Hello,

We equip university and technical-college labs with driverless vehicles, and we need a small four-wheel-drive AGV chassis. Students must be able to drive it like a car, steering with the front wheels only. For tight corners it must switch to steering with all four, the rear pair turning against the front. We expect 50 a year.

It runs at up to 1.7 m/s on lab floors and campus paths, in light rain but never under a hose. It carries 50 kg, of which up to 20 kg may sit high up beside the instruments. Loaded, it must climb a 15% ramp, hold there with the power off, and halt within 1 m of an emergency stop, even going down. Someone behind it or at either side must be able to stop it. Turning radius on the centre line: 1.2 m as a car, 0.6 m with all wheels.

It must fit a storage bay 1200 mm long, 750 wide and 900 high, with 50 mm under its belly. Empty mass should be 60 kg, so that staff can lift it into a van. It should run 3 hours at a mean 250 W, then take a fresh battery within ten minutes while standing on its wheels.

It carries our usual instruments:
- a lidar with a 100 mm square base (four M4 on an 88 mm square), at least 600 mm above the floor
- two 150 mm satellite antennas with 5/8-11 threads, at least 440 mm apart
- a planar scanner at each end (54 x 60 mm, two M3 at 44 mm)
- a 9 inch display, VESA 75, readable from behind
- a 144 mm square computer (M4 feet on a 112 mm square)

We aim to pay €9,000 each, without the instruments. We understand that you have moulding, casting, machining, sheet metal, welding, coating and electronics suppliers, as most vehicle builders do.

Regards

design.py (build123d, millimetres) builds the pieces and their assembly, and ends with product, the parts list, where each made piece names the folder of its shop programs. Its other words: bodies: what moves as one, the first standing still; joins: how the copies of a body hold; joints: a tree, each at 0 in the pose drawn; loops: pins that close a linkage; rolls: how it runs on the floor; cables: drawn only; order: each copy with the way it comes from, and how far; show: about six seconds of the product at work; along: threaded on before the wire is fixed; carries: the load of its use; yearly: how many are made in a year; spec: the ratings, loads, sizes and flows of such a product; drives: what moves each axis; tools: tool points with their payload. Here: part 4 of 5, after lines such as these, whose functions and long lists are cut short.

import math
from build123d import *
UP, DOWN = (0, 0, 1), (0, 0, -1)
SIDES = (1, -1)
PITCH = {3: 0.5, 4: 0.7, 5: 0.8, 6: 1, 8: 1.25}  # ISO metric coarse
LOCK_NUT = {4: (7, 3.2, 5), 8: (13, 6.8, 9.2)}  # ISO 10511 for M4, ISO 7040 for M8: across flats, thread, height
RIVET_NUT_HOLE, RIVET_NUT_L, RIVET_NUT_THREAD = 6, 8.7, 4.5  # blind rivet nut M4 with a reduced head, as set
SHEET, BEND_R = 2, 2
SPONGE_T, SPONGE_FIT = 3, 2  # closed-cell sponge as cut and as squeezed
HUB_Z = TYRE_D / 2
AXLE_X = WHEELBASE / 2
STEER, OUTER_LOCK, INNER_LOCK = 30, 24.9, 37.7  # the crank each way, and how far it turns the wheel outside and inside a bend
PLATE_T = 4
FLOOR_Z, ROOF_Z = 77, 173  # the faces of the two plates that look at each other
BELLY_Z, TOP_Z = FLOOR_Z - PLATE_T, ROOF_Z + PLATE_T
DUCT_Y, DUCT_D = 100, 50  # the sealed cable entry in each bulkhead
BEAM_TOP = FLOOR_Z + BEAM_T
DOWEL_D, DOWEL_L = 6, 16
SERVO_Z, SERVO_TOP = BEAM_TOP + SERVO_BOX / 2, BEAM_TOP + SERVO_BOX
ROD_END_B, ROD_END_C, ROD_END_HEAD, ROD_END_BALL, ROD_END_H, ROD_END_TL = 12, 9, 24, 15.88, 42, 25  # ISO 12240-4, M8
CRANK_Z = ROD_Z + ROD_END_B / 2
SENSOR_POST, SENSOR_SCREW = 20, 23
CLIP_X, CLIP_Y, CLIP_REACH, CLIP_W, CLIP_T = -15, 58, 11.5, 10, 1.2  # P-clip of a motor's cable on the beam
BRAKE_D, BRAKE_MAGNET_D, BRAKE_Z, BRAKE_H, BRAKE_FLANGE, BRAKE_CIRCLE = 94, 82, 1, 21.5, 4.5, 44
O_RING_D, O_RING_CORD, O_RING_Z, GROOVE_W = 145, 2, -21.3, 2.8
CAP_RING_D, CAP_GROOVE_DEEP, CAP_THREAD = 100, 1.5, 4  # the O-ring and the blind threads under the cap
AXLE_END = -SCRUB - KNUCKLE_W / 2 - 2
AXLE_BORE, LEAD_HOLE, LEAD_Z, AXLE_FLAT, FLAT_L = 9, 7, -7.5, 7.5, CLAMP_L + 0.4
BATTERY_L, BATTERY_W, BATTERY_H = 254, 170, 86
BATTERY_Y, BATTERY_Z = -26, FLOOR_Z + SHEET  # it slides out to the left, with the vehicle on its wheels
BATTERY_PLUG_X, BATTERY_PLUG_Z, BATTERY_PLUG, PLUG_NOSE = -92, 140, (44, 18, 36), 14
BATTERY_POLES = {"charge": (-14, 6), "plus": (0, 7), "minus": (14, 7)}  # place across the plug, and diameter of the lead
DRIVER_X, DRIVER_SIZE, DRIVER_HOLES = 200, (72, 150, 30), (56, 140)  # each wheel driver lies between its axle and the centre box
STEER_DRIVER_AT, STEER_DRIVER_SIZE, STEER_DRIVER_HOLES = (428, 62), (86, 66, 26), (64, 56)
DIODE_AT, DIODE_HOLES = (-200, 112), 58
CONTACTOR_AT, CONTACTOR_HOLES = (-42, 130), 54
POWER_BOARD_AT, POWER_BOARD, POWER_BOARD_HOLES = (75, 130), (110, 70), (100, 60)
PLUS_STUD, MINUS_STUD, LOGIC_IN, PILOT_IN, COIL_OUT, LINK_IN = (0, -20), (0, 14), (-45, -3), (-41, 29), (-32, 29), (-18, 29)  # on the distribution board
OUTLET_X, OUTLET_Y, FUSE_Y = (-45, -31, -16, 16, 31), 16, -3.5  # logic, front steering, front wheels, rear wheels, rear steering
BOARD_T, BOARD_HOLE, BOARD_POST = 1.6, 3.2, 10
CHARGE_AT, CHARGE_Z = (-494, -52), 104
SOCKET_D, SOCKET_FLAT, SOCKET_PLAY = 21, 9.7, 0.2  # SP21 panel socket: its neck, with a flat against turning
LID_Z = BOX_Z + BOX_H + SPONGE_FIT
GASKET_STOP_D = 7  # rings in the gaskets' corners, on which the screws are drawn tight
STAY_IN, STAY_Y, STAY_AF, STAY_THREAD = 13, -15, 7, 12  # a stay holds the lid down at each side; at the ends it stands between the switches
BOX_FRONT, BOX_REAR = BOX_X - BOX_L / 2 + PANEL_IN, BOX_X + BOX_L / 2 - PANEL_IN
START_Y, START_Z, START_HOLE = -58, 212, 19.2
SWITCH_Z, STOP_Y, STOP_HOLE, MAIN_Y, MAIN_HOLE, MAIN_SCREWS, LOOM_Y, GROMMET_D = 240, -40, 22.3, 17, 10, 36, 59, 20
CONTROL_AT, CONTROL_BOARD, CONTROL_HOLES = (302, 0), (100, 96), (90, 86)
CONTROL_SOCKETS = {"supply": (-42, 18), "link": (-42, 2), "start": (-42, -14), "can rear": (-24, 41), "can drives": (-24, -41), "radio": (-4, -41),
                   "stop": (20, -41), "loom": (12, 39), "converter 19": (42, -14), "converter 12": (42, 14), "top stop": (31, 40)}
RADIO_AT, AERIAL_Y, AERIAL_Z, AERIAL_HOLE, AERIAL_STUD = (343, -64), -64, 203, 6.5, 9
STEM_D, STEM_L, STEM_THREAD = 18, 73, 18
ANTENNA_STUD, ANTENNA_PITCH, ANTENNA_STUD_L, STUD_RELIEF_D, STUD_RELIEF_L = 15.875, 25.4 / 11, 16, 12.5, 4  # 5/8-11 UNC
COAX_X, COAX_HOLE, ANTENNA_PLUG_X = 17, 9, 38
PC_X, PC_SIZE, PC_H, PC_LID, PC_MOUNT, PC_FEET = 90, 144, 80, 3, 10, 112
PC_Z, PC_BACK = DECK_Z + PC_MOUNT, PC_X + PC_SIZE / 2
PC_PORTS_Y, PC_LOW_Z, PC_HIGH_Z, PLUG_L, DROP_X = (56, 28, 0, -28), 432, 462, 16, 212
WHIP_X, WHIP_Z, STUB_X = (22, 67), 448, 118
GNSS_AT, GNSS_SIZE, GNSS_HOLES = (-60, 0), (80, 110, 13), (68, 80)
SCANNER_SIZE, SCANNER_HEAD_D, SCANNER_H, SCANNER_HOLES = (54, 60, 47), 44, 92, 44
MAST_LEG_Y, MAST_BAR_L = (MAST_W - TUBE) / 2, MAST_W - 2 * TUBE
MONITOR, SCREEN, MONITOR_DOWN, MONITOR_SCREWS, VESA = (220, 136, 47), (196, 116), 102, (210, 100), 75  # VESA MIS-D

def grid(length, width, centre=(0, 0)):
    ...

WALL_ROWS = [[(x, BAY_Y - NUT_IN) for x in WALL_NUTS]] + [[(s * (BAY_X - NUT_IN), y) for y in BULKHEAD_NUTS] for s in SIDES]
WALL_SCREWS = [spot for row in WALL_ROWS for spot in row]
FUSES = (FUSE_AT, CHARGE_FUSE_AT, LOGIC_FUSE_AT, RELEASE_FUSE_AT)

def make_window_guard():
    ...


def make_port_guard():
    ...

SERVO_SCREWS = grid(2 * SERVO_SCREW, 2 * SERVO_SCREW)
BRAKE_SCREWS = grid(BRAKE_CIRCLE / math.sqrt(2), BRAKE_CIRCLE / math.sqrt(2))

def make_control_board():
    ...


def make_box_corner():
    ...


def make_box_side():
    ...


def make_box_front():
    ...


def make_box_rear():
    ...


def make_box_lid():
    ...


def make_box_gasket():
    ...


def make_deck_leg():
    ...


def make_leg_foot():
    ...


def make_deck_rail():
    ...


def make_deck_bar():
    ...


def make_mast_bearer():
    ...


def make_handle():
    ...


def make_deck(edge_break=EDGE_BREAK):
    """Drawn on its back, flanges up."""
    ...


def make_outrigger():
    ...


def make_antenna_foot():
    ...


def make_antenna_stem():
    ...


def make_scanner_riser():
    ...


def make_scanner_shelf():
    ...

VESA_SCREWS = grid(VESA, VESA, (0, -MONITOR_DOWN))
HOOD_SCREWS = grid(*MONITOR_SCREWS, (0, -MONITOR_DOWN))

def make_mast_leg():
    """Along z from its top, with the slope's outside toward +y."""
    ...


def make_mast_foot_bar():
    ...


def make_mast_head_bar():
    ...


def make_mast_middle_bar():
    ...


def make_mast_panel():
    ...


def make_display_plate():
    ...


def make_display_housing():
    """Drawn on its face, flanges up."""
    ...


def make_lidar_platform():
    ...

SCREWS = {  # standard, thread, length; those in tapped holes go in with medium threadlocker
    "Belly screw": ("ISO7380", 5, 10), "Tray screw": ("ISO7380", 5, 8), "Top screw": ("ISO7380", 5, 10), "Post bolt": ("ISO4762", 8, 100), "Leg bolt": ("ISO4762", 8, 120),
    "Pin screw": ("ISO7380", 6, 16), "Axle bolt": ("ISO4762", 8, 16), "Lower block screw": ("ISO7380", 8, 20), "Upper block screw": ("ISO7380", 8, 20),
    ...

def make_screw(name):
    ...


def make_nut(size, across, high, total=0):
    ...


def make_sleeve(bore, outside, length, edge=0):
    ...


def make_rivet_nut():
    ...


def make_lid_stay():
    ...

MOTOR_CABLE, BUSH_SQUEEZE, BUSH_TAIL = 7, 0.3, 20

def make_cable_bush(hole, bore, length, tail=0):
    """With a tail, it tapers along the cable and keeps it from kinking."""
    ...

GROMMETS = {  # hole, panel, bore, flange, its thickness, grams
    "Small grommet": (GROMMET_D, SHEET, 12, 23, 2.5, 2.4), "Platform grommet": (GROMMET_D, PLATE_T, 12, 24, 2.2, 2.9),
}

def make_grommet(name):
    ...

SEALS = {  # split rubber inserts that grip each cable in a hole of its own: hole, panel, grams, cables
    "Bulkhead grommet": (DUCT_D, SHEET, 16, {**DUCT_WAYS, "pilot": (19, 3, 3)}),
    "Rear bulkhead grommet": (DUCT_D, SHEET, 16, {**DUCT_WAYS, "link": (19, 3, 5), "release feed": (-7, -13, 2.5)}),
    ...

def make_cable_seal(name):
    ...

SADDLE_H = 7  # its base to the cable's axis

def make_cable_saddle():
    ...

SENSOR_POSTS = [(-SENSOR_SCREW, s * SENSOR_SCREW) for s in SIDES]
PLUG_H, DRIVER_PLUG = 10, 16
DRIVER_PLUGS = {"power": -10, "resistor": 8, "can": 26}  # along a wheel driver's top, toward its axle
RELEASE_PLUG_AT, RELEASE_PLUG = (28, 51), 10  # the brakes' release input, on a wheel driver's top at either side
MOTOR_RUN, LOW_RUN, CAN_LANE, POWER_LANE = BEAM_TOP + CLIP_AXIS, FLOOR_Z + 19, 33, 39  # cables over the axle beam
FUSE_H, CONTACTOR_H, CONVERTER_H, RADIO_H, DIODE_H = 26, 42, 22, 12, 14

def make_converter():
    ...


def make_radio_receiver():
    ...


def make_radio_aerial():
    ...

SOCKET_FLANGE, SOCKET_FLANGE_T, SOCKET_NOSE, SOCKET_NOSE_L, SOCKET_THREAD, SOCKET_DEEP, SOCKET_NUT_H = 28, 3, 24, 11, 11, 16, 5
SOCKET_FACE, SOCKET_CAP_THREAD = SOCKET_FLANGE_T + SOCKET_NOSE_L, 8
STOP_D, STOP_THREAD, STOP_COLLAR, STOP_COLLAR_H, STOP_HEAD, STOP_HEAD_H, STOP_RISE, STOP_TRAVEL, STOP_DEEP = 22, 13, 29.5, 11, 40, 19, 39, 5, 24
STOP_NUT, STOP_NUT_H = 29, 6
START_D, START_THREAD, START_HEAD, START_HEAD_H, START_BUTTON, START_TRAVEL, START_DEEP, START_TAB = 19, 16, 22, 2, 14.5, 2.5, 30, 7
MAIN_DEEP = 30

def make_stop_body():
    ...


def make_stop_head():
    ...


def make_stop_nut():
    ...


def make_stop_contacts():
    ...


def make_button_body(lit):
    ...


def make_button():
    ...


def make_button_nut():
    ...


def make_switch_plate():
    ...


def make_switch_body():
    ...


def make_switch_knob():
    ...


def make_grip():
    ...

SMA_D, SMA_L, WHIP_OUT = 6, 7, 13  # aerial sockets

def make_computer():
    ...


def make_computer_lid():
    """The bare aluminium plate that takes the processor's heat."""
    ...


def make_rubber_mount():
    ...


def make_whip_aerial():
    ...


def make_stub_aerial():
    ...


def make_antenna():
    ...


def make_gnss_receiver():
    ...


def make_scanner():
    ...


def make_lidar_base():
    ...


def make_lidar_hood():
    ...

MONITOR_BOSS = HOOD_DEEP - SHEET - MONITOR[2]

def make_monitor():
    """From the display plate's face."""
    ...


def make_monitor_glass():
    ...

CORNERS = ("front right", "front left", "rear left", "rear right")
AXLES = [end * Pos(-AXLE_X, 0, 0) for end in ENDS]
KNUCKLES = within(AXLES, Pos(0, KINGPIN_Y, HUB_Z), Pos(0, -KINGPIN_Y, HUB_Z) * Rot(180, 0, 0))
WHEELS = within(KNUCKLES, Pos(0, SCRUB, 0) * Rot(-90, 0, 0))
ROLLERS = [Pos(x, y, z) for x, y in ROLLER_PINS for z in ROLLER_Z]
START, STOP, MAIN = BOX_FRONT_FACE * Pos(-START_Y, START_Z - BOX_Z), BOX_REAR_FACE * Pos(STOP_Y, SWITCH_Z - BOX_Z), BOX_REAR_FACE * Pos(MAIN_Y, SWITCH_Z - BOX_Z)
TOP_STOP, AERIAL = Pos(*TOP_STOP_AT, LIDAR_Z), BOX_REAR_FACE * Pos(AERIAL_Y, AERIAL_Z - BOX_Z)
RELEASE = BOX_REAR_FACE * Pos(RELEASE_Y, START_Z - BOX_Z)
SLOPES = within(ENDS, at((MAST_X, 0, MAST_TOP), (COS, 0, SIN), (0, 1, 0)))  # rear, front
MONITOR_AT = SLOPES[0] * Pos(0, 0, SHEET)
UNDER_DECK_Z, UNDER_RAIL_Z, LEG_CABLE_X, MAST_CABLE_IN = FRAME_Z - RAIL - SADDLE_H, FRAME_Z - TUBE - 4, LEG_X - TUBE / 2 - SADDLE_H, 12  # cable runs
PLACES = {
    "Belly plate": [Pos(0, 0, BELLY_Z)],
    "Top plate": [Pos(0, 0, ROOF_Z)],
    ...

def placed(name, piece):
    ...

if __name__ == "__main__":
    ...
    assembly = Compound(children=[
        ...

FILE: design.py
        *placed("Bracket screw", make_screw("Bracket screw")),  # Bracket screw
        *placed("Window guard", make_window_guard()),  # Window guard
        *placed("Port guard", make_port_guard()),  # Port guard
        *placed("Guard screw", make_screw("Guard screw")),  # Guard screw
        *placed("Port grommet", make_cable_seal("Port grommet")),  # Port grommet
        *placed("Left port grommet", make_cable_seal("Left port grommet")),  # Left port grommet
        *placed("Control board", make_control_board()),  # Control board
        *placed("Computer converter", make_converter()),  # Computer converter
        *placed("Sensor converter", make_converter()),  # Sensor converter
        *placed("Converter screw", make_screw("Converter screw")),  # Converter screw
        *placed("Radio receiver", make_radio_receiver()),  # Radio receiver
        *placed("Radio aerial", make_radio_aerial()),  # Radio aerial
        *placed("Aerial nut", make_nut(SMA_D, 8, 2)),  # Aerial nut
        *placed("Box gasket", make_box_gasket()),  # Box gasket
        *placed("Gasket stop", make_sleeve(4.3, GASKET_STOP_D, SPONGE_FIT)),  # Gasket stop
        *placed("Lid stay", make_lid_stay()),  # Lid stay
        *placed("Stay screw", make_screw("Stay screw")),  # Stay screw
        *placed("Box corner", make_box_corner()),  # Box corner
        *placed("Corner screw", make_screw("Corner screw")),  # Corner screw
        *placed("Box side", make_box_side()),  # Box side
        *placed("Box front", make_box_front()),  # Box front
        *placed("Box rear", make_box_rear()),  # Box rear
        *placed("Box lid", make_box_lid()),  # Box lid
        *placed("Lid screw", make_screw("Lid screw")),  # Lid screw
        *placed("Start button body", make_button_body(True)),  # Start button body
        *placed("Start button", make_button()),  # Start button
        *placed("Start button nut", make_button_nut()),  # Start button nut
        *placed("Release button body", make_button_body(False)),  # Release button body
        *placed("Release button", make_button()),  # Release button
        *placed("Release button nut", make_button_nut()),  # Release button nut
        *placed("Emergency stop body", make_stop_body()),  # Emergency stop body
        *placed("Emergency stop head", make_stop_head()),  # Emergency stop head
        *placed("Emergency stop nut", make_stop_nut()),  # Emergency stop nut
        *placed("Emergency stop contacts", make_stop_contacts()),  # Emergency stop contacts
        *placed("Main switch plate", make_switch_plate()),  # Main switch plate
        *placed("Main switch body", make_switch_body()),  # Main switch body
        *placed("Main switch knob", make_switch_knob()),  # Main switch knob
        *placed("Switch screw", make_screw("Switch screw")),  # Switch screw
        *placed("Loom grommet", make_cable_seal("Loom grommet")),  # Loom grommet
        *placed("Small grommet", make_grommet("Small grommet")),  # Small grommet
        *placed("Leg foot", make_leg_foot()),  # Leg foot
        *placed("Deck leg", make_deck_leg()),  # Deck leg
        *placed("Deck rail", make_deck_rail()),  # Deck rail
        *placed("Rail nut", make_rivet_nut()),  # Rail nut
        *placed("Deck bar", make_deck_bar()),  # Deck bar
        *placed("Mast bearer", make_mast_bearer()),  # Mast bearer
        *placed("Handle", make_handle()),  # Handle
        *placed("Grip", make_grip()),  # Grip
        *placed("Deck", make_deck()),  # Deck
        *placed("Deck screw", make_screw("Deck screw")),  # Deck screw
        *placed("Outrigger", make_outrigger()),  # Outrigger
        *placed("Outrigger screw", make_screw("Outrigger screw")),  # Outrigger screw
        *placed("Coax bush", make_cable_bush(COAX_HOLE, 5, PLATE_T)),  # Coax bush
        *placed("Antenna foot", make_antenna_foot()),  # Antenna foot
        *placed("Antenna stem", make_antenna_stem()),  # Antenna stem
        *placed("Stem bolt", make_screw("Stem bolt")),  # Stem bolt
        *placed("Antenna", make_antenna()),  # Antenna
        *placed("Satellite receiver", make_gnss_receiver()),  # Satellite receiver
        *placed("Receiver screw", make_screw("Receiver screw")),  # Receiver screw
        *placed("Computer", make_computer()),  # Computer
        *placed("Computer lid", make_computer_lid()),  # Computer lid
        *placed("Rubber mount", make_rubber_mount()),  # Rubber mount
        *placed("Mount nut", make_nut(4, *LOCK_NUT[4])),  # Mount nut
        *placed("Whip aerial", make_whip_aerial()),  # Whip aerial
        *placed("Stub aerial", make_stub_aerial()),  # Stub aerial
        *placed("Scanner riser", make_scanner_riser()),  # Scanner riser
        *placed("Scanner shelf", make_scanner_shelf()),  # Scanner shelf
        *placed("Riser screw", make_screw("Riser screw")),  # Riser screw
        *placed("Scanner", make_scanner()),  # Scanner
        *placed("Scanner screw", make_screw("Scanner screw")),  # Scanner screw
        *placed("Mast leg", make_mast_leg()),  # Mast leg
        *placed("Leg nut", make_rivet_nut()),  # Leg nut
        *placed("Mast foot bar", make_mast_foot_bar()),  # Mast foot bar
        *placed("Mast head bar", make_mast_head_bar()),  # Mast head bar
        *placed("Mast middle bar", make_mast_middle_bar()),  # Mast middle bar
        *placed("Mast bolt", make_screw("Mast bolt")),  # Mast bolt
        *placed("Mast panel", make_mast_panel()),  # Mast panel
        *placed("Display plate", make_display_plate()),  # Display plate
        *placed("Panel screw", make_screw("Panel screw")),  # Panel screw
        *placed("Monitor", make_monitor()),  # Monitor
        *placed("Monitor glass", make_monitor_glass()),  # Monitor glass
        *placed("Monitor screw", make_screw("Monitor screw")),  # Monitor screw
        *placed("Display housing", make_display_housing()),  # Display housing
        *placed("Housing screw", make_screw("Housing screw")),  # Housing screw
        *placed("Lidar platform", make_lidar_platform()),  # Lidar platform
        *placed("Platform screw", make_screw("Platform screw")),  # Platform screw
        *placed("Platform grommet", make_grommet("Platform grommet")),  # Platform grommet
        *placed("Lidar base", make_lidar_base()),  # Lidar base
        *placed("Lidar hood", make_lidar_hood()),  # Lidar hood
        *placed("Lidar screw", make_screw("Lidar screw")),  # Lidar screw
        *placed("Cable saddle", make_cable_saddle()),  # Cable saddle
    ])


# ================================================================ the product
def copies(name, share=0, of=1):
    """The names of a piece's copies, or of one of several equal shares of them."""
    each = len(PLACES[name]) // of
    return [f"{name}-{share * each + k + 1}" for k in range(each)]


def each_of(names, share=0, of=1):
    return [copy for name in names for copy in copies(name, share, of)]


def place_of(copy):
    name, _, number = copy.rpartition("-")
    return PLACES[name][int(number) - 1]


def point(place, local=(0, 0, 0)):
    return [round(v, 3) for v in (place * Pos(*local)).position]


def heading(place, local=UP):
    return [round(v, 6) + 0 for v in (place * Pos(*local)).position - place.position]


def put(names, way, travel):
    return {"put": [names] if isinstance(names, str) else list(names), "from": list(way), "travel": travel}


def fit(names, travel=40, local=UP):
    """Steps that bring copies in along an axis of their own, one step for each direction."""
    ways = {}
    for copy in copies(names) if isinstance(names, str) else names:
        ways.setdefault(tuple(heading(place_of(copy), local)), []).append(copy)
    return [put(some, way, travel) for way, some in ways.items()]


def screw_in(name, share=0, of=1):
    return fit(copies(name, share, of), SCREWS[name][2] + 10)


def group(name, first, *steps):
    return {"group": name, "steps": [{"put": [first] if isinstance(first, str) else first}, *steps]}


def made(name, material, finish, **more):
    return {name: {"folder": name.lower().replace(" ", "_"), "material": material, "finish": finish, **more}}


def bought(name, what, material=None, finish=None, grams=None, **more):
    given = {"bought": what, "material": material, "finish": finish, "grams": grams, **more}
    return {name: {key: value for key, value in given.items() if value}}


def thread(size, start, way, length, male=False, pitch=None):
    return {"male": male, "d": size, "pitch": pitch or PITCH[size], "from": list(start), "to": list(Vector(start) + Vector(way) * length)}


def tapped(size, points, z, way, length):
    return [thread(size, (x, y, z), way, length) for x, y in points]


SHEET_AL, BAR_AL, STEEL = "aluminium 5052-H32", "aluminium 6061-T6", "mild steel S235"
BLACK, SILVER, WHITE, ANODISED = "#202022 paint", "#c9cbcd paint", "#f4f4f4 paint", "#202022 anodised"
STATOR = "hub motor stator 135 x 24, 24 V 250 W, 8 N m, with Hall sensors and encoder reader"
BRAKE = "thin twin-disc spring-applied brake 94 x 22, 24 V 10 W, 16 N m"
SOCKET = "sealed round panel socket SP21, 4 poles, 30 A, IP68, with nut and tethered cap"
PLAIN_PUSH = "panel push button 19 mm, momentary, flush, 5 A, IP65"
SERVO = "servo gear motor 24 V 100 W, 1500 rpm, with encoder, right-angle planetary gearbox 50:1, 27 N m"
COMPUTER = "fanless vehicle computer 19 V 45 W, with CAN, Ethernet and 12 V sensor outputs"
ROD_END, LEFT_ROD_END = (f"rod end M8, male, {hand}-hand, bore 8, 10 kN" for hand in ("right", "left"))
E_STOP, PUSH = "emergency stop button 22 mm, short body, 40 mm head, twist release, 2 NC, IP65", "panel push button 19 mm, momentary, flush, 5 A, lit 3 V"
CAM_SWITCH, LIDAR, SCREEN_UNIT = "load-break cam switch 0-1, 20 A, 48 mm front, rear terminals", "16-line lidar 360 x 30 degrees, 12 V 9 W, Ethernet", "9 inch touch monitor 12 V 8 W, VESA 75"

PIECES = [
    made("Top plate", SHEET_AL, SILVER),
    *[made(name, SHEET_AL, BLACK) for name in ("Belly plate", "Side wall", "Door wall", "Service door", "Bulkhead", "Hub cap", "Battery tray", "Battery strap", "Charge bracket", "Box side", "Box front",
                                               "Box rear", "Window guard", "Port guard", "Deck", "Scanner shelf", "Mast panel", "Display plate", "Display housing", "Lidar platform")],
    *[made(name, BAR_AL, BLACK) for name in ("End bar", "Post", "Hatch post", "Scanner riser", "Outrigger")],
    *[made(name, BAR_AL, ANODISED) for name in ("Axle beam", "Upper arm", "Fork block", "Knuckle", "Hub shell", "Hub cover")],
    *[made(name, STEEL, BLACK) for name in ("Leg foot", "Deck leg", "Deck rail", "Deck bar", "Mast bearer", "Handle", "Mast leg", "Mast foot bar", "Mast head bar", "Mast middle bar")],
    made("Roller", BAR_AL, "aluminium"),
    made("Roller bush", "acetal (POM)", "white plastic"),
    made("Roller pin", "stainless steel 303", "stainless steel"),
    made("Kingpin", "stainless steel 303", "stainless steel"),
    made("Wheel axle", "steel C45", "nickel"),
    made("Crank", "steel C45", "zinc steel"),
    made("Axle clamp", STEEL, "zinc steel"),
    made("Tie rod", "free-cutting steel 11SMnPb30", "zinc steel"),
    *[made(name, "foam", "dark grey foam") for name in ("Corner seal", "Hatch seal", "Box gasket", "Strap pad")],
    made("Door gasket", "rubber EPDM", "black rubber"),
    made("Box corner", "aluminium 6063-T6", "#77797c anodised"),
    made("Box lid", SHEET_AL, WHITE),
    made("Antenna foot", "acetal (POM)", "white plastic"),
    made("Antenna stem", BAR_AL, WHITE, threads=[thread(ANTENNA_STUD, (0, 0, STEM_L + STUD_RELIEF_L), UP, ANTENNA_STUD_L - STUD_RELIEF_L, True, ANTENNA_PITCH)]),
    made("Control board", "FR4", "green plastic"),
    made("Distribution board", "FR4", "green plastic"),
    *[bought(name, f"{standard} M{size}x{length}", finish="stainless steel" if name in ("Top screw", "Pin screw", "Lid screw") else "blackened steel") for name, (standard, size, length) in SCREWS.items()],
    *[bought(name, what) for name, what in (
        ("Wall nut", "CLINCH M5"), ("Door nut", "CLINCH M5"), ("Washer", "ISO7089 M8"), ("Dowel", f"ISO2338 {DOWEL_D}x{DOWEL_L}"), ("Jam nut", "ISO4035 M8"), ("Crank nut", "ISO7040 M8"),
        ("Arm washer", "ISO7089 M8"), ("Arm nut washer", "ISO7089 M8"), ("Arm nut", "ISO7040 M8"),
        ("Mount nut", "ISO10511 M4"), ("Sensor magnet", "MAGNET 6x3"), ("Cover O-ring", f"ORING {O_RING_D}x{O_RING_CORD}"), ("Cap O-ring", f"ORING {CAP_RING_D}x{O_RING_CORD}"),
        ("Kingpin bearing inner", "BEARING 6002"), ("Kingpin bearing outer", "BEARING 6002"), ("Wheel bearing inner", "BEARING 6203"), ("Wheel bearing outer", "BEARING 6203"))],
    *[bought(name, f"rubber grommet for a {hole} mm hole, {hole} x {bore}, {panel} mm panel", "rubber", "black rubber", grams, flexible=True)
      for name, (hole, panel, bore, _, _, grams) in GROMMETS.items()],
    *[bought(name, f"split rubber cable entry grommet IP54 for a {hole} mm hole, {panel} mm panel, cables {' + '.join(str(way[2]) for way in ways.values())}", "rubber", "black rubber", grams, flexible=True)
      for name, (hole, panel, grams, ways) in SEALS.items()],
    bought("Kingpin spring", "wave spring washer 19 x 15.3 x 0.4, free height 1.75, 93 N", "spring steel", "blackened steel", 0.31, flexible=True),
    bought("Wheel spring", "wave spring washer 21.6 x 17.8 x 0.3, free height 2.2, 30 N", "spring steel", "blackened steel", 0.28, flexible=True),
    bought("Axle circlip", "shaft circlip DIN 471 17 x 1, groove 16.2 x 1.1", "spring steel", "blackened steel", 0.83),
    bought("Bore circlip", "bore circlip DIN 472 40 x 1.75, groove 42.5 x 1.85", "spring steel", "blackened steel", 4.97),
    bought("Cable clip", "nylon P-clip 7 mm, 10 wide, M4, black", "pa6", "black plastic", 0.7, flexible=True),
    bought("Thumb screw", "knurled thumb screw M5 x 8, with collar, head 20 x 11.5", "stainless steel 303", "stainless steel", 15.2, threads=[thread(5, (0, 0, 0), DOWN, 8, True)]),

    *[bought(name, "blind rivet nut M4, reduced head, sheet 0.5-3, steel", "zinc steel", "zinc steel", 1.1, set=True, threads=[thread(4, (0, 0, -RIVET_NUT_L), UP, RIVET_NUT_THREAD)])
      for name in ("Rail nut", "Leg nut")],
    bought("Cable saddle", "self-adhesive cable clip, 16 x 16, cables to 9 mm", "pa6", "black plastic", 1),
    bought("Board post", "male-female hexagon standoff M3 x 10 + 4, 5.5 across flats, brass", "brass", "brass", 2.1, threads=[thread(3, (0, 0, -0.75), DOWN, 3.25, True), thread(3, (0, 0, BOARD_POST), DOWN, 6)]),
    bought("Sensor post", "male-female hexagon standoff M4 x 20 + 8, 7 across flats, brass", "brass", "brass", 6.7, threads=[thread(4, (0, 0, -1.05), DOWN, 6.95, True), thread(4, (0, 0, SENSOR_POST), DOWN, 8)]),
    bought("Lid stay", "hexagon standoff M4 x 100, female-female, 7 across flats, aluminium", "aluminium", "aluminium", 10.7,
           threads=[thread(4, (0, 0, 0), UP, STAY_THREAD), thread(4, (0, 0, LID_Z - TOP_Z), DOWN, STAY_THREAD)]),
    bought("Gasket stop", "aluminium round spacer M4 x 2, plain, outside 7", "aluminium", "aluminium", 0.13),
    bought("Shaft seal", "rotary shaft seal 17 x 30 x 7, type A, nbr", "rubber", "black rubber", 7.4),
    bought("Cable bush", "rubber cable sealing bush with strain relief for a 9 mm bore, 7 mm cable", "rubber", "black rubber", 1.4),
    bought("Lead bush", "silicone cable bush for a 7 mm hole, 9 long", "silicone", "white rubber", 0.2),
    bought("Coax bush", "slit rubber cable bush for a 9 mm hole, 4 mm panel", "rubber", "black rubber", 0.5),
    bought("Stator key", "parallel key DIN6885 A 6 x 6 x 12, steel C45", "steel C45", "bright steel", 3),
    bought("Rod end", ROD_END, "zinc steel", "zinc steel", 21.7, threads=[thread(8, (0, 0, -ROD_END_H), UP, ROD_END_TL, True)]),
    bought("Rod end ball", ROD_END, "bearing steel", "chrome", 10.3),
    bought("Left-hand rod end", LEFT_ROD_END, "zinc steel", "zinc steel", 21.7, threads=[{**thread(8, (0, 0, -ROD_END_H), UP, ROD_END_TL, True), "hand": "left"}]),
    bought("Left-hand rod end ball", LEFT_ROD_END, "bearing steel", "chrome", 10.3),
    bought("Left-hand jam nut", "thin nut M8, left-hand, 13 across flats", "zinc steel", "zinc steel", 3, threads=[{**thread(8, (0, 0, 0), UP, 4), "hand": "left"}]),
    bought("Tyre", "hollow airless tyre 250 x 68 for a 164 mm rim, 75 kg", "rubber", "black rubber", 1000),
    bought("Stator core", STATOR, "electrical steel", "steel", 900),
    bought("Stator winding", STATOR, "copper", "copper", 420),
    bought("Hall board", STATOR, "FR4", "green plastic", 10),
    bought("Brake", BRAKE, "steel", "zinc steel", 440, threads=tapped(4, BRAKE_SCREWS, BRAKE_Z, UP, BRAKE_FLANGE)),
    bought("Brake disc", BRAKE, "bakelite", "dark grey plastic", 20),
    bought("Magnet ring", "hub motor rotor ring 148 x 26 with 30 NdFeB magnets N38SH", "steel", "nickel", 495),
    bought("Encoder ring", "magnetic encoder ring 58, bore 50, 4096 steps", "steel", "dark grey plastic", 20),
    bought("Steering servo", SERVO, "aluminium", "#333336 paint", 1500, threads=tapped(5, SERVO_SCREWS, BEAM_TOP, UP, 10) + tapped(4, SENSOR_POSTS, SERVO_TOP, DOWN, 10)),
    bought("Servo output", SERVO, "steel", "bright steel", 55),
    bought("Angle sensor", "absolute magnetic angle sensor, 14 bit, 5 V 0.1 W", "aluminium", "aluminium", 25),
    bought("Wheel driver", "sealed dual-channel hub motor driver 24 V, 2 x 15 A, 2 x 30 A peak, CAN, with enable input, brake chopper, and two brake outputs with a passive release input", "aluminium", "#2b2b2e paint", 400),
    bought("Brake resistor", "aluminium-housed brake resistor 1.5 ohm 100 W, 500 W for 5 s", "aluminium", "#b8922e anodised", 115),
    bought("Steering driver", "sealed servo driver 24 V, 8 A, 20 A peak, CAN, with enable input, and a relay that shorts the motor when power or enable is off", "aluminium", "#2b2b2e paint", 190),
    bought("Battery", "LiFePO4 battery pack 25.6 V 30 Ah with BMS protection and thermistor, 60 A, 120 A for 10 s", "ABS", "#27477d plastic", 6600),
    bought("Battery plug", "keyed touch-proof battery plug 120 A, with charge contacts", "pa6", "#c0281e plastic", 60),
    bought("Main fuse", "MIDI fuse 80 A 58 V in a covered holder", "pa6", "black plastic", 45),
    bought("Charge fuse", "blade fuse 15 A 32 V in a covered holder", "pa6", "black plastic", 30),
    bought("Logic fuse", "blade fuse 10 A 32 V in a covered holder", "pa6", "black plastic", 30),
    bought("Release fuse", "mini blade fuse 3 A 32 V in a covered holder", "pa6", "black plastic", 20),
    bought("Charge diode", "potted ideal-diode module 60 V 20 A, with leads", "aluminium", "#2b2b2e paint", 35),
    bought("Contactor", "sealed DC contactor 100 A, coil 24 V 4 W", "pa6", "#d8d8d2 plastic", 190),
    bought("Computer converter", "DC-DC converter 24 V to 19 V, 5 A", "aluminium", "aluminium", 110),
    bought("Sensor converter", "DC-DC converter 24 V to 12 V, 5 A", "aluminium", "aluminium", 110),
    bought("Radio receiver", "2.4 GHz radio receiver, SBUS, 5 V 0.3 W, with adhesive pad", "ABS", "black plastic", 14),
    bought("Radio aerial", "2.4 GHz stub aerial, panel mount, with lead", "ABS", "black plastic", 6, threads=[thread(SMA_D, (0, 0, 0), DOWN, AERIAL_STUD, True, 0.7)]),
    bought("Aerial nut", "SMA panel nut, 8 across flats", "brass", "nickel", 0.5, threads=[thread(SMA_D, (0, 0, 0), UP, 2, pitch=0.7)]),
    bought("Charge socket", SOCKET, "pa6", "black plastic", 16,
           threads=[thread(SOCKET_D, (0, 0, 0), DOWN, SOCKET_THREAD, True, 1), thread(SOCKET_NOSE, (0, 0, SOCKET_FACE), DOWN, SOCKET_CAP_THREAD + 1, True, 1.5)]),
    bought("Socket cap", SOCKET, "pa6", "#b8a010 plastic", 4, threads=[thread(SOCKET_NOSE, (0, 0, 0), DOWN, SOCKET_CAP_THREAD, pitch=1.5)]),
    bought("Socket nut", SOCKET, "pa6", "black plastic", 1.4, threads=[thread(SOCKET_D, (0, 0, 0), UP, SOCKET_NUT_H, pitch=1)]),
    bought("Emergency stop body", E_STOP, "pa6", "black plastic", 14, threads=[thread(STOP_D, (0, 0, -STOP_THREAD), UP, STOP_THREAD - 0.5, True, 1.5)]),
    bought("Emergency stop head", E_STOP, "pa6", "red plastic", 14),
    bought("Emergency stop nut", E_STOP, "pa6", "grey plastic", 4, threads=[thread(STOP_D, (0, 0, -SHEET), DOWN, STOP_NUT_H, pitch=1.5)]),
    bought("Emergency stop contacts", E_STOP, "pa6", "grey plastic", 28),
    *[piece for name, unit in (("Start button", PUSH), ("Release button", PLAIN_PUSH)) for piece in (
        bought(f"{name} body", unit, "stainless steel 304", "stainless steel", 21.6, threads=[thread(START_D, (0, 0, 0), DOWN, START_THREAD, True, 1)]),
        bought(name, unit, "stainless steel 304", "stainless steel", 3.6),
        bought(f"{name} nut", unit, "nickel brass", "nickel", 4.2, threads=[thread(START_D, (0, 0, -SHEET), DOWN, 3, pitch=1)]))],
    bought("Main switch plate", CAM_SWITCH, "abs", "grey plastic", 9),
    bought("Main switch body", CAM_SWITCH, "pa6", "black plastic", 55, threads=tapped(4, grid(MAIN_SCREWS, MAIN_SCREWS), -SHEET, DOWN, 12)),
    bought("Main switch knob", CAM_SWITCH, "pa6", "black plastic", 8),
    bought("Grip", "push-on rubber grip 25 x 62 for 14 mm rod", "rubber", "#0c0c0c rubber", 22),
    bought("Computer", COMPUTER, "aluminium", BLACK, 1250,
           threads=[*tapped(4, grid(PC_FEET, PC_FEET), 0, UP, 12), *[thread(SMA_D, (x - PC_X, PC_SIZE / 2, WHIP_Z - PC_Z), (0, 1, 0), SMA_L, True, 0.7) for x in WHIP_X]]),
    bought("Computer lid", COMPUTER, "aluminium", "aluminium", 165, threads=[thread(SMA_D, (STUB_X - PC_X, 0, PC_H), UP, SMA_L, True, 0.7)]),
    bought("Rubber mount", "rubber buffer mount 15 x 10 M4, two studs", "steel", "black rubber", 6, threads=[thread(4, (0, 0, 0), DOWN, 10, True), thread(4, (0, 0, PC_MOUNT), UP, 10, True)]),
    bought("Whip aerial", "Wi-Fi whip aerial, right-angle SMA", "ABS", "black plastic", 8, threads=[thread(SMA_D, (0, 0, 0), UP, SMA_L + 0.5, pitch=0.7)]),
    bought("Stub aerial", "LTE stub aerial, SMA", "ABS", "black plastic", 5, threads=[thread(SMA_D, (0, 0, 0), UP, SMA_L + 0.5, pitch=0.7)]),
    bought("Antenna", "GNSS survey antenna 150 mm, TNC", "ASA", "white plastic", 350, threads=[thread(ANTENNA_STUD, (0, 0, 0), UP, ANTENNA_STUD_L + 3, pitch=ANTENNA_PITCH)]),
    bought("Satellite receiver", "dual-antenna RTK receiver with inertial unit, 12 V 3 W", "aluminium", "#2b2b2e paint", 160, threads=tapped(3, grid(*GNSS_HOLES), 0, DOWN, 8)),
    bought("Scanner", "planar laser scanner 270 degrees, 12 V 4 W, Ethernet", "aluminium", "#26262a plastic", 230, threads=tapped(3, [(0, s * SCANNER_HOLES / 2) for s in SIDES], 0, UP, 8)),
    bought("Lidar base", LIDAR, "aluminium", "#7a5612 paint", 380),
    bought("Lidar hood", LIDAR, "PC", "#1f4fa8 plastic", 480),
    bought("Monitor", SCREEN_UNIT, "aluminium", BLACK, 650, threads=tapped(4, VESA_SCREWS, 0, UP, 10) + tapped(3, HOOD_SCREWS, MONITOR_BOSS + MONITOR[2], DOWN, 8)),
    bought("Monitor glass", SCREEN_UNIT, "glass", "#10161c plastic", 70),
]

# ---------------------------------------------------------------- bodies and joints
ON_KNUCKLE = ("Knuckle", "Kingpin", "Kingpin spring", "Kingpin bearing inner", "Axle clamp", "Clamp screw", "Arm bolt", "Arm washer", "Arm nut washer", "Arm nut", "Rod end ball",
              "Wheel axle", "Cable bush", "Lead bush", "Stator key", "Stator core", "Stator winding", "Hall board", "Brake", "Brake screw", "Wheel spring", "Wheel bearing inner", "Axle circlip")
ON_WHEEL = ("Hub shell", "Magnet ring", "Brake disc", "Tyre", "Hub cover", "Encoder ring", "Cover O-ring", "Shaft seal", "Cover screw", "Cap O-ring", "Hub cap", "Cap screw", "Wheel bearing outer", "Bore circlip")
ON_CRANK = ("Servo output", "Crank", "Pinch screw", "Sensor magnet", "Crank bolt", "Crank nut", "Left-hand rod end ball")
AXLE_NAMES = ("front", "rear")

bodies = {"frame": ["Belly plate-1"], "stop head": ["Emergency stop head-1"], "top stop head": ["Emergency stop head-2"], "start button": ["Start button-1"],
          "release button": ["Release button-1"], "switch knob": ["Main switch knob-1"]}
joints, loops, drives = [], [], []


def hinge(name, parent, body, place, local=(0, 0, 0), axis=UP, **more):
    joints.append({"name": name, "type": "hinge", "on": parent, "moves": body, "at": point(place, local), "axis": list(axis), **more})


for a, end in enumerate(AXLE_NAMES):
    bodies[f"{end} crank"] = each_of(ON_CRANK, a, 2)
    # the range is the controller's; each knuckle meets its stop screw about 2 degrees past its inner lock
    hinge(f"{end} steering", "frame", f"{end} crank", AXLES[a], (0, 0, CRANK_Z), range=[-STEER, STEER])
    drives.append({"joint": f"{end} steering", "by": [f"Steering servo-{a + 1}", f"Servo output-{a + 1}"], "rated": 27, "peak": 54, "speed": 120})
for k, corner in enumerate(CORNERS):
    bodies[f"{corner} knuckle"] = each_of(ON_KNUCKLE, k, 4)
    bodies[f"{corner} wheel"] = each_of(ON_WHEEL, k, 4)
    bodies[f"{corner} tie rod"] = each_of(("Tie rod", "Rod end", "Jam nut", "Left-hand rod end", "Left-hand jam nut"), k, 4)
    hinge(f"{corner} kingpin", "frame", f"{corner} knuckle", KNUCKLES[k], range=[-OUTER_LOCK, INNER_LOCK] if k % 2 else [-INNER_LOCK, OUTER_LOCK])
    hinge(f"{corner} wheel", f"{corner} knuckle", f"{corner} wheel", WHEELS[k], axis=(0, -1, 0))
    # both ends of a tie rod are ball joints, which in this level linkage only swing about z
    hinge(f"{corner} rod end", f"{AXLE_NAMES[k // 2]} crank", f"{corner} tie rod", PLACES["Left-hand rod end"][k])
    loops.append({"between": [f"{corner} tie rod", f"{corner} knuckle"], "at": point(PLACES["Rod end"][k]), "axis": list(UP)})
    drives.append({"joint": f"{corner} wheel", "by": [f"Stator core-{k + 1}", f"Magnet ring-{k + 1}"], "rated": 8, "peak": 15, "speed": 900, "brake": True})
for k, place in enumerate(ROLLERS):
    bodies[f"roller {k + 1}"] = each_of(("Roller", "Roller bush"), k, len(ROLLERS))
    hinge(f"roller {k + 1}", "frame", f"roller {k + 1}", place)
hinge("main switch", "frame", "switch knob", MAIN, axis=(-1, 0, 0), range=[0, 60], holds_by=["Main switch body-1", "Main switch knob-1"])
joints += [
    {"name": "emergency stop", "type": "slide", "on": "frame", "moves": "stop head", "at": point(STOP), "axis": [-1, 0, 0], "range": [0, STOP_TRAVEL]},  # it latches when pressed, and a twist frees it
    {"name": "top emergency stop", "type": "slide", "on": "frame", "moves": "top stop head", "at": point(TOP_STOP), "axis": list(DOWN), "range": [0, STOP_TRAVEL]},
    {"name": "start", "type": "slide", "on": "frame", "moves": "start button", "at": point(START), "axis": [1, 0, 0], "range": [0, START_TRAVEL]},
    {"name": "brake release", "type": "slide", "on": "frame", "moves": "release button", "at": point(RELEASE), "axis": [-1, 0, 0], "range": [0, START_TRAVEL]},
]


# ---------------------------------------------------------------- joins
def paired(name, other, how):
    """Equal shares of a piece's copies, joined to the other's copies in turn."""
    hosts = copies(other)
    return [[copy, host, how] for k, host in enumerate(hosts) for copy in copies(name, k, len(hosts))]


WALLS = ["Door wall-1", *copies("Bulkhead")[::-1]]
WALL_NUTS_OF = {wall: [nut for nut, spot in zip(copies("Wall nut"), 2 * WALL_SCREWS) if spot in row] for wall, row in zip(WALLS, WALL_ROWS)}
KING_OUTER = copies("Kingpin bearing outer")
UPPER_BEARINGS = [copy for copy in KING_OUTER if place_of(copy).position.Z > HUB_Z]
LOWER_BEARINGS = [copy for copy in KING_OUTER if place_of(copy).position.Z < HUB_Z]
LEGS = copies("Deck leg")  # rear right, rear left, front right, front left
PANEL_CORNERS = {"Box side-1": (3, 4), "Box side-2": (1, 2), "Box front-1": (1, 4), "Box rear-1": (2, 3)}
SADDLE_HOSTS = [LEGS[0], LEGS[2], "Mast bearer-2", "Mast bearer-1", "Mast leg-1"]

joins = [
    *[[nut, wall, "press"] for wall, nuts in WALL_NUTS_OF.items() for nut in nuts],
    *paired("Door nut", "Door wall", "press"),
    *paired("Corner seal", "Bulkhead", "glue"),
    *paired("Hatch seal", "Side wall", "glue"),
    *[[panel, f"Box corner-{k}", "glue"] for panel, corners in PANEL_CORNERS.items() for k in corners],  # bedded in MS polymer sealant over the slot's whole length
    *paired("Battery plug", "Battery", "press"),
    *paired("Strap pad", "Battery strap", "glue"),
    *paired("Roller bush", "Roller", "press"),  # it carries no torque, and is shut in between its shoulder and the next face
    *paired("Dowel", "Fork block", "press"),
    *paired("Kingpin", "Knuckle", "press"),
    *[[ring, arm, "press"] for ring, arm in zip(UPPER_BEARINGS, copies("Upper arm"))],
    *[[ring, f"Axle beam-{k // 2 + 1}", "press"] for k, ring in enumerate(LOWER_BEARINGS)],
    *paired("Crank", "Servo output", "clamp"),
    *paired("Sensor magnet", "Servo output", "glue"),
    *paired("Cable bush", "Wheel axle", "press"),
    *paired("Lead bush", "Wheel axle", "press"),
    *paired("Coax bush", "Outrigger", "press"),
    *paired("Stator key", "Wheel axle", "press"),
    *paired("Stator core", "Wheel axle", "press"),
    *paired("Axle circlip", "Wheel axle", "snap"),
    *paired("Bore circlip", "Hub shell", "snap"),
    *[[ring, f"{seat}-{k + 1}", "press"] for k in range(4) for ring, seat in zip(copies("Wheel bearing outer", k, 4), ("Hub shell", "Hub cover"))],
    *paired("Magnet ring", "Hub shell", "glue"),
    *paired("Tyre", "Hub shell", "press"),
    *paired("Encoder ring", "Hub cover", "glue"),
    *paired("Shaft seal", "Hub cover", "press"),
    ["Bulkhead grommet-1", "Bulkhead-1", "snap"],
    ["Rear bulkhead grommet-1", "Bulkhead-2", "snap"],
    *paired("Port grommet", "Top plate", "snap"),
    *paired("Left port grommet", "Top plate", "snap"),
    *paired("Loom grommet", "Box rear", "snap"),
    *paired("Platform grommet", "Lidar platform", "snap"),
    *paired("Small grommet", "Deck", "snap"),
    *paired("Radio receiver", "Top plate", "glue"),
    *paired("Rail nut", "Deck rail", "stake"),  # rivet nuts, pulled up from outside after coating
    *paired("Leg nut", "Mast leg", "stake"),
    *paired("Grip", "Handle", "press"),
    *[[saddle, host, "glue"] for saddle, host in zip(copies("Cable saddle"), SADDLE_HOSTS)],
    # MAG welds of the deck frame and of the two halves of the A-frame
    *paired("Leg foot", "Deck leg", "weld"),
    *paired("Handle", "Deck leg", "weld"),
    *[[rail, leg, "weld"] for k, rail in enumerate(copies("Deck rail")) for leg in LEGS[k::2]],
    *[[bar, leg, "weld"] for k in range(2) for bar in copies("Deck bar", k, 2) for leg in copies("Deck leg", k, 2)],
    *[[bearer, rail, "weld"] for bearer in copies("Mast bearer") for rail in copies("Deck rail")],
    *[join for bar in ("Mast foot bar", "Mast middle bar", "Mast head bar") for join in paired("Mast leg", bar, "weld")],
]


# ---------------------------------------------------------------- order of assembly
def wheel_steps(k):
    out, back, n = heading(WHEELS[k]), heading(WHEELS[k], DOWN), k + 1
    bearings = list(zip(copies("Wheel bearing inner", k, 4), copies("Wheel bearing outer", k, 4)))
    return group(
        f"wheel {n}", f"Hub shell-{n}",
        put(bearings[0], back, 30), put(f"Bore circlip-{n}", back, 30),  # into the warm shell
        put(f"Magnet ring-{n}", back, 60), put(f"Tyre-{n}", back, 80),
        # the brake goes onto its square by hand, in plain view, and stays released from a bench supply until its screws are tight
        put(each_of(("Brake", "Brake disc"), k, 4), back, 60),
        group(f"stator {n}", f"Wheel axle-{n}", *fit([f"Stator key-{n}", f"Lead bush-{n}"], 15), put(f"Cable bush-{n}", back, 20),
              put(each_of(("Stator core", "Stator winding", "Hall board"), k, 4), out, 60)),
        put(f"@stator {n}", back, 80),  # lowered on a guided ram against the magnets' pull: only round pilots meet
        put(f"Axle circlip-{n}", out, 20), *screw_in("Brake screw", k, 4),
        put(f"Wheel spring-{n}", back, 110),
        group(f"cover {n}", f"Hub cover-{n}", put(bearings[1], out, 20), put(f"Encoder ring-{n}", out, 20), put(f"Cover O-ring-{n}", out, 20), put(f"Shaft seal-{n}", back, 20)),
        put(f"@cover {n}", back, 110),
        *screw_in("Cover screw", k, 4),
        put(f"Cap O-ring-{n}", out, 20), put(f"Hub cap-{n}", out, 20),
        *screw_in("Cap screw", k, 4),
    )


def bearing(outer):
    """A kingpin's bearing, pressed into its seat by its outer ring."""
    return put([outer.replace("outer", "inner"), outer], heading(place_of(outer), DOWN), 20)


def rod_steps(k):
    ends = [each_of(names, k, 4) for names in (("Rod end", "Rod end ball", "Jam nut"), ("Left-hand rod end", "Left-hand rod end ball", "Left-hand jam nut"))]
    steps = [step for eye, ball, nut in ends for step in (
        group(f"end {eye}", [eye, ball], put(nut, heading(place_of(eye), DOWN), 30)), put(f"@end {eye}", heading(place_of(eye)), 30))]
    return group(f"tie rod {k + 1}", f"Tie rod-{k + 1}", *steps)

def axle_steps(a):
    n, corners = a + 1, (2 * a, 2 * a + 1)
    steps = [
        *[bearing(LOWER_BEARINGS[k]) for k in corners], put(copies("Kingpin spring", a, 2), UP, 20),
        put(each_of(("Steering servo", "Servo output"), a, 2), UP, 30), *screw_in("Servo screw", a, 2),
        put(f"Sensor magnet-{n}", UP, 10), put(f"Crank-{n}", UP, 30), *screw_in("Pinch screw", a, 2),
        *screw_in("Steering stop", a, 2),
    ]
    for k in corners:
        steps += [
            group(f"block {k + 1}", f"Fork block-{k + 1}", *fit(copies("Dowel", k, 4), 20)), put(f"@block {k + 1}", UP, 40),
            group(f"knuckle {k + 1}", f"Knuckle-{k + 1}", *fit(copies("Kingpin", k, 4), 30)), put(f"@knuckle {k + 1}", UP, 40),
            put(f"Arm washer-{k + 1}", UP, 20), rod_steps(k), put(f"@tie rod {k + 1}", heading(AXLES[a], (1, 0, 0)), 40),
            group(f"arm {k + 1}", f"Upper arm-{k + 1}", bearing(UPPER_BEARINGS[k])), put(f"@arm {k + 1}", UP, 30),
        ]
    steps += [
        *screw_in("Lower block screw", a, 2), *screw_in("Upper block screw", a, 2),
        *screw_in("Arm bolt", a, 2), *fit(copies("Arm nut washer", a, 2), 25), *fit(copies("Arm nut", a, 2), 20),
        *screw_in("Crank bolt", a, 2), *fit(copies("Crank nut", a, 2), 20),
        *fit(copies("Sensor post", a, 2), 30), put(f"Angle sensor-{n}", UP, 20), *screw_in("Sensor screw", a, 2),
    ]
    for k in corners:
        steps += [wheel_steps(k), put(f"@wheel {k + 1}", heading(WHEELS[k]), 90), *fit([f"Axle clamp-{k + 1}"], 30), *screw_in("Clamp screw", k, 4)]
    return group(f"{AXLE_NAMES[a]} axle", f"Axle beam-{n}", *steps, *fit(copies("Cable clip", a, 2), 20), *screw_in("Clip screw", a, 2))


def wall_steps(wall, way, *more):
    return [group(f"nutted {wall}", wall, *fit(WALL_NUTS_OF[wall], 10), *more), put(f"@nutted {wall}", way, 120)]


def strap_steps(s, way):
    return [group(f"strap {s + 1}", f"Battery strap-{s + 1}", *[step for pad in copies("Strap pad", s, 2) for step in fit([pad], 15, DOWN)]), put(f"@strap {s + 1}", way, 110)]


def stop_steps(s):
    out, back = heading(PLACES["Emergency stop body"][s]), heading(PLACES["Emergency stop body"][s], DOWN)
    return [put(each_of(("Emergency stop body", "Emergency stop head"), s, 2), out, 30), put(f"Emergency stop nut-{s + 1}", back, 30), put(f"Emergency stop contacts-{s + 1}", back, 30)]


def mast_steps(m):
    first, second = copies("Mast leg", m, 2)
    across = heading(SLOPES[m], (-1, 0, 0))
    return group(f"mast {m + 1}", first, put(each_of(("Mast foot bar", "Mast middle bar", "Mast head bar"), m, 2), across, 30), put(second, across, 30))


BACK, AHEAD, LEFT, RIGHT = (1, 0, 0), (-1, 0, 0), (0, -1, 0), (0, 1, 0)
SADDLES = copies("Cable saddle")
order = [
    {"put": ["Belly plate-1"]},
    put(each_of(("Wheel driver", "Brake resistor", "Steering driver", "Main fuse", "Charge fuse", "Logic fuse", "Release fuse", "Charge diode", "Contactor")), UP, 120), *screw_in("Unit screw"),
    *[step for a, end in enumerate(AXLE_NAMES) for step in (axle_steps(a), put(f"@{end} axle", UP, 200))],
    *screw_in("Axle bolt"),
    put("Charge bracket-1", UP, 80), *screw_in("Bracket screw"), *fit("Charge socket", 30), *fit("Socket nut", 20), *fit("Socket cap", 20),
    *fit(copies("Board post", 0, 2), 20), put("Distribution board-1", UP, 100), *screw_in("Board screw", 0, 2),
    put("Battery tray-1", UP, 40), *strap_steps(0, UP), *screw_in("Tray screw"),
    *[step for k, grommet in enumerate(("Bulkhead grommet", "Rear bulkhead grommet")) for step in wall_steps(f"Bulkhead-{k + 1}", UP, *fit(grommet, 20), *fit(copies("Corner seal", k, 2), 20))],
    *wall_steps("Door wall-1", RIGHT, *fit("Door nut", 10)),
    put(copies("Hatch post"), LEFT, 40), *screw_in("Belly screw"),
    put(copies("Post"), UP, 100), put(copies("End bar"), UP, 40), *fit(copies("Washer", 0, 2), 10), *screw_in("Post bolt"),
    put(copies("Roller pin"), UP, 110), *screw_in("Pin screw", 0, 2),
    *[step for k in range(len(ROLLERS)) for step in (
        group(f"roller {k + 1}", f"Roller-{k + 1}", *fit(copies("Roller bush", k, len(ROLLERS)), 20)), put(f"@roller {k + 1}", UP, 110))],
    group(
        "top", "Top plate-1",
        *fit(each_of(("Port grommet", "Left port grommet")), 20), put(each_of(("Window guard", "Port guard")), DOWN, 20), *screw_in("Guard screw"),
        *fit(copies("Board post", 1, 2), 20), put("Control board-1", UP, 30), *screw_in("Board screw", 1, 2),
        put(each_of(("Computer converter", "Sensor converter", "Radio receiver")), UP, 40), *screw_in("Converter screw"),
        put("Box gasket-1", UP, 40), *fit(copies("Gasket stop", 0, 2), 10), put(copies("Box corner"), UP, 30), *screw_in("Corner screw"),
        put(copies("Box side"), UP, 110),
        group("front panel", "Box front-1", put(each_of(("Start button body", "Start button")), AHEAD, 50), put("Start button nut-1", BACK, 50)),
        put("@front panel", UP, 110),
        group("rear panel", "Box rear-1",
              *stop_steps(0), *fit("Radio aerial", 20), *fit("Aerial nut", 20),
              put(each_of(("Release button body", "Release button")), BACK, 50), put("Release button nut-1", AHEAD, 50),
              put("Main switch body-1", AHEAD, 30), put("Main switch plate-1", BACK, 30), *screw_in("Switch screw"), put("Main switch knob-1", BACK, 30), *fit("Loom grommet", 20)),
        put("@rear panel", UP, 110),
        *fit("Lid stay", 110), *screw_in("Stay screw"),
        put("Box gasket-2", UP, 20), *fit(copies("Gasket stop", 1, 2), 10), put("Box lid-1", UP, 20), *screw_in("Lid screw"),
    ),
    put("@top", UP, 120), *screw_in("Top screw"), *screw_in("Pin screw", 1, 2),
    put("Scanner riser-1", UP, 30),
    group("front scanner", "Scanner shelf-1", put("Scanner-1", UP, 20), *screw_in("Scanner screw", 0, 2)),
    put("@front scanner", UP, 30), *screw_in("Riser screw"),
    group(
        "deck frame", "Deck rail-1",
        put([LEGS[0]], BACK, 30), put([LEGS[2]], AHEAD, 30),
        put(copies("Mast bearer") + copies("Deck bar"), LEFT, 30),
        put("Deck rail-2", LEFT, 30), put(LEGS[1::2], LEFT, 30),
        put(copies("Leg foot"), DOWN, 20), *fit("Handle", 20),
    ),
    put("@deck frame", UP, 200), *fit(copies("Washer", 1, 2), 10), *screw_in("Leg bolt"),
    *fit("Rail nut", 15), *fit("Grip", 70), *fit(SADDLES[:4], 15),
    group(
        "deck", "Deck-1",
        *fit("Small grommet", 20),
        put("Satellite receiver-1", DOWN, 30), *screw_in("Receiver screw"),
        put("Scanner-2", UP, 20), *screw_in("Scanner screw", 1, 2),
        group("computer", ["Computer-1", "Computer lid-1"], put(copies("Rubber mount"), DOWN, 20), *fit("Whip aerial", 20), *fit("Stub aerial", 20)),
        put("@computer", UP, 30), *fit("Mount nut", 20),
    ),
    put("@deck", UP, 70), *screw_in("Deck screw"),
    *[step for k in range(2) for step in (
        group(f"antenna {k + 1}", f"Outrigger-{k + 1}", put(f"Coax bush-{k + 1}", DOWN, 20), put(f"Antenna foot-{k + 1}", UP, 20), put(f"Antenna stem-{k + 1}", UP, 20), *screw_in("Stem bolt", k, 2), put(f"Antenna-{k + 1}", UP, 30)),
        put(f"@antenna {k + 1}", UP, 30))],
    *screw_in("Outrigger screw"),
    *[step for m in range(2) for step in (mast_steps(m), put(f"@mast {m + 1}", UP, 30))],
    *fit("Mast bolt", 45), *fit("Leg nut", 15), *fit(SADDLES[4:], 15),
    *fit("Mast panel", 20), *fit("Display plate", 20), *screw_in("Panel screw"),
    put(each_of(("Monitor", "Monitor glass")), heading(MONITOR_AT), 30),
    *[{"put": [screw], "path": [heading(MONITOR_AT, (0, 0, -50)), [0, 150, 0]]} for screw in copies("Monitor screw")],
    put("Display housing-1", BACK, 90), *screw_in("Housing screw"),
    group("platform", "Lidar platform-1", *fit("Platform grommet", 20), *stop_steps(1)), put("@platform", UP, 40), *screw_in("Platform screw"),
    put(each_of(("Lidar base", "Lidar hood")), UP, 20), *screw_in("Lidar screw"),
    # the battery slides in from the left, with the vehicle on its wheels, and is plugged in through the doorway on the right
    put("Battery-1", LEFT, 260), *strap_steps(1, LEFT), *fit("Thumb screw", 20),
    group("hatch", "Side wall-1", *fit("Hatch seal", 10, DOWN)), put("@hatch", LEFT, 20), *screw_in("Hatch screw"),
    *fit("Battery plug", 150), *fit("Door gasket", 20), *fit("Service door", 20), *screw_in("Door screw"),
]


# ---------------------------------------------------------------- cables
def course(diameter, corners, body="frame"):
    """Points and directions along straight runs between corners, with a bend of 3.3 diameters at each."""
    corners, radius = [Vector(c) for c in corners], 3.3 * diameter
    ways = [(b - a).normalized() for a, b in zip(corners, corners[1:])]
    marks = [(corners[0], ways[0])]
    for corner, before, after in zip(corners[1:], ways, ways[1:]):
        half = math.radians(before.get_angle(after)) / 2
        lead = radius * math.tan(half)
        middle = corner + (after - before).normalized() * radius * (1 / math.cos(half) - 1)
        marks += [(corner - before * lead, before), (middle, (before + after).normalized()), (corner + after * lead, after)]
    marks.append((corners[-1], ways[-1]))
    return [[body, [round(v, 2) for v in spot], [round(v, 4) for v in way]] for spot, way in marks]


def cable(diameter, *corners, finish="black rubber", body="frame"):
    return {"d": diameter, "finish": finish, "through": course(diameter, corners, body)}


def arch(start, end, z):
    """Up from one terminal, across at a height, and down to another."""
    return start, (*start[:2], z), (*end[:2], z), end


def on_power_board(x, y):
    return POWER_BOARD_AT[0] + x, POWER_BOARD_AT[1] + y, FLOOR_Z + BOARD_POST + BOARD_T


def on_control_board(socket, z=TOP_Z + BOARD_POST + BOARD_T):
    return CONTROL_AT[0] + CONTROL_SOCKETS[socket][0], CONTROL_AT[1] + CONTROL_SOCKETS[socket][1], z


def on_driver(m, plug, side=0):
    """A plug of the wheel driver at the end m: the middle of its top, or of one of its sides."""
    return m * (DRIVER_X + DRIVER_PLUGS[plug]), side * DRIVER_PLUG / 2, FLOOR_Z + DRIVER_SIZE[2] + DRIVER_PLUG * (0.6 if side else 1)


def on_release_plug(m, side=0):
    """The right release plug of the wheel driver at the end m: the middle of its top, or of its outer side."""
    return m * (DRIVER_X + RELEASE_PLUG_AT[0]), RELEASE_PLUG_AT[1] + side * RELEASE_PLUG / 2, FLOOR_Z + DRIVER_SIZE[2] + RELEASE_PLUG * (0.5 if side else 1)


def on_contactor(x, y):
    return CONTACTOR_AT[0] + 8 * x, CONTACTOR_AT[1] + 8 * y, FLOOR_Z + CONTACTOR_H


def on_battery(pole, y=BATTERY_Y + BATTERY_W / 2 - PLUG_NOSE):
    return BATTERY_PLUG_X + BATTERY_POLES[pole][0], y, BATTERY_PLUG_Z


def in_duct(way, x):
    y, z, _ = SEALS["Rear bulkhead grommet" if x > 0 else "Bulkhead grommet"][3][way]
    return x, DUCT_Y + y, HUB_Z + z


def in_port(way, z, grommet="Port grommet"):
    return *point(PLACES[grommet][0], (*SEALS[grommet][3][way][:2], 0))[:2], z


def in_rear_panel(way, x):
    return x, LOOM_Y, SWITCH_Z + SEALS["Loom grommet"][3][way][1]


def to_release_button(way, y):
    """From the port, along the floor beside the control board, and up to a tab of the button."""
    return in_port(way, 190), (250, y, 190), (335, y, 190), (360, y, START_Z), (BOX_REAR - START_DEEP - START_TAB, y, START_Z)


def down_to(terminal, z):
    return (*terminal[:2], z), terminal


def up_from(terminal, z):
    return terminal, (*terminal[:2], z)


def into_computer(port, z):
    """From under the deck, up through a grommet, to a plug in the lower row."""
    y = PC_PORTS_Y[port]
    return (DROP_X, y, z), (DROP_X, y, PC_LOW_Z), (PC_BACK + PLUG_L, y, PC_LOW_Z)


def into_steering_driver(m, lane, y):
    """Between servo and fork block, over the axle beam, to the driver's end plug."""
    return (m * (AXLE_X + 40), lane, LOW_RUN), (m * (AXLE_X + 57), y, LOW_RUN), (m * (STEER_DRIVER_AT[0] - STEER_DRIVER_SIZE[0] / 2 - 8), y, LOW_RUN)


def under_tie_rod(m, lane):
    return (m * 218, lane, 113), (m * 250, lane, 113), (m * 274, lane, LOW_RUN)


def on_mast_leg(down, deep=MAST_CABLE_IN):
    return point(SLOPES[0], (MAST_BAR_L / 2 - SADDLE_H, -down, -deep))


def motor_cable(k):
    """Three phases, brake and sensor wires: out of the axle, in a free loop round the fork block, and through its clip to the driver."""
    m, side = math.copysign(1, point(KNUCKLES[k])[0]), math.copysign(1, point(KNUCKLES[k])[1])
    inside = [[f"{CORNERS[k]} knuckle", point(WHEELS[k], (0, 0, z)), heading(WHEELS[k], DOWN)] for z in (LEAD_Z, AXLE_END - BUSH_TAIL)]
    loop = [(m * LOOP_X, side * LOOP_Y, 108), (m * LOOP_X, side * CLIP_Y, MOTOR_RUN), (m * DRIVER_FACE, side * CLIP_Y, MOTOR_RUN)]
    return {"d": MOTOR_CABLE, "finish": "black rubber", "through": inside + course(MOTOR_CABLE, loop)}


LOOP_X, LOOP_Y, DRIVER_FACE = AXLE_X + 60, 90, DRIVER_X + DRIVER_SIZE[0] / 2 + 8
OUTLETS = [on_power_board(x, OUTLET_Y) for x in OUTLET_X]
FUSE_IN, FUSE_OUT, CHARGE_IN, CHARGE_OUT, LOGIC_FUSE_IN, LOGIC_FUSE_OUT, RELEASE_IN, RELEASE_OUT = ((x, y + s * 13, FLOOR_Z + FUSE_H) for x, y in FUSES for s in SIDES)
DIODE_OUT, DIODE_IN = ((DIODE_AT[0] + s * 13, DIODE_AT[1], FLOOR_Z + DIODE_H) for s in SIDES)
SOCKET_BACK = CHARGE_AT[0] + SOCKET_DEEP
MICRO_FIT_Z = TOP_Z + BOARD_POST + BOARD_T + 9.9  # the mouth of the converters' sockets, where their cables' sheaths end
STEER_PLUG_Z = FLOOR_Z + STEER_DRIVER_SIZE[2] + PLUG_H
MAIN_BACK, RED, GREY = BOX_REAR - MAIN_DEEP, "red rubber", "grey rubber"

# Rails. Battery: 25.6 V, 60 A and 120 A for 10 s. Its plug, behind the service door, isolates everything; the fuses lie behind the same door.
# Drive rail: 80 A main fuse and the contactor, on 10 mm2 silicone wire; 4 x 10 + 2 x 5 = 50 A at rated torque, 4 x 19 + 2 x 11 = 98 A peak, and 6 A for logic and brakes.
# Charging: 29.2 V 10 A from the capped socket, on 2 x 1.5 mm2, through a diode that keeps the socket dead and a 15 A fuse at the battery's end.
# Pilot: the charger's plug bridges two more poles, which by the pilot and link cables hold the control board's contactor and enable switches off.
# Logic rail: 25.6 V, 10 A fuse beside the contactor, then on 1.5 mm2 through the main switch to the control board, which makes 5 V 1 A and 3.3 V.
# Computer rail: 19 V 5 A, and sensor rail: 12 V 5 A, from the two converters, over 2.8 mm tracks of the control board and through the loom.
# Wheel motors (10 A, 19 A peak) with Hall sensors, encoders and brakes: one 7 mm cable each to the dual driver of their axle, fed on 2 x 4 mm2 through a 40 A fuse.
# Steering servos (5 A, 11 A peak) with their encoders, and the angle sensors: a cable each to the driver beside them, fed on 2 x 1.5 mm2 through a 15 A fuse.
#   With its power or enable off, a relay in each of these drivers shorts its servo's windings, which slows any drift.
# Stop rail: from the logic rail through a 2 A fuse and the NC contacts of both stops in series; no diode bridges the contactor.
#   It feeds three outputs, which the controller switches in turn: the pre-charge (10 ohm, 1 s at most), the contactor's coil once the drive rail is sensed at 85 % of the battery,
#   and last the drivers' enable core in the CAN cables. The link cable takes coil, pre-charge, sense and pilot to the distribution board.
# Brake release: 1.7 A from the battery's side of the main fuse, through a 3 A fuse and the held button, on 0.75 mm2, to the drivers' release inputs, which reach the coils through diodes alone.
#   It needs no main switch, stop, contactor, controller or live driver; with a flat pack, the charger feeds it.
# Braking current goes to the battery, or, with the contactor open or the pack full, through each wheel driver's chopper into its resistor (20 A at 30 V).
# Start button and radio: inputs of the control board, which also lights the button as the status lamp.
# CAN: rear steering driver, rear wheel driver, control board, front wheel driver, front steering driver; the steering drivers end it with 120 ohm, and the computer joins it through the loom.
#   A TVS array guards it at each of the control board's three sockets. On that board only leads that may change places share a plug.
# Lidar, scanners, monitor and satellite receiver: power and data in one cable each from the computer. The two antennas: coaxial cables to the receiver.
cables = [
    cable(7, on_battery("plus"), *down_to(FUSE_IN, BATTERY_PLUG_Z), finish=RED),
    cable(7, *arch(FUSE_OUT, on_contactor(-1, 1), 143), finish=RED),
    cable(7, *arch(on_contactor(1, 1), on_power_board(*PLUS_STUD), 143), finish=RED),
    cable(7, on_battery("minus"), on_battery("minus", 119), (-20, 119, 160), *down_to(on_power_board(*MINUS_STUD), 160)),
    cable(4, *up_from(on_contactor(-1, 1.4), 133), (-30, 160, 133), *down_to(LOGIC_FUSE_IN, 133), finish=RED),
    cable(4, *arch(LOGIC_FUSE_OUT, on_power_board(*LOGIC_IN), 117), finish=RED),
    cable(6, on_battery("charge"), on_battery("charge", 108), *down_to(CHARGE_IN, BATTERY_PLUG_Z)),
    cable(6, *up_from(CHARGE_OUT, 137), in_duct("upper right", -145), in_duct("upper right", -160), *down_to(DIODE_OUT, 137)),
    cable(6, *up_from(DIODE_IN, 153), (-198, -15, 153), *under_tie_rod(-1, -POWER_LANE), (-435, -POWER_LANE, LOW_RUN), (-462, CHARGE_AT[1] - 3, CHARGE_Z), (SOCKET_BACK, CHARGE_AT[1] - 3, CHARGE_Z)),
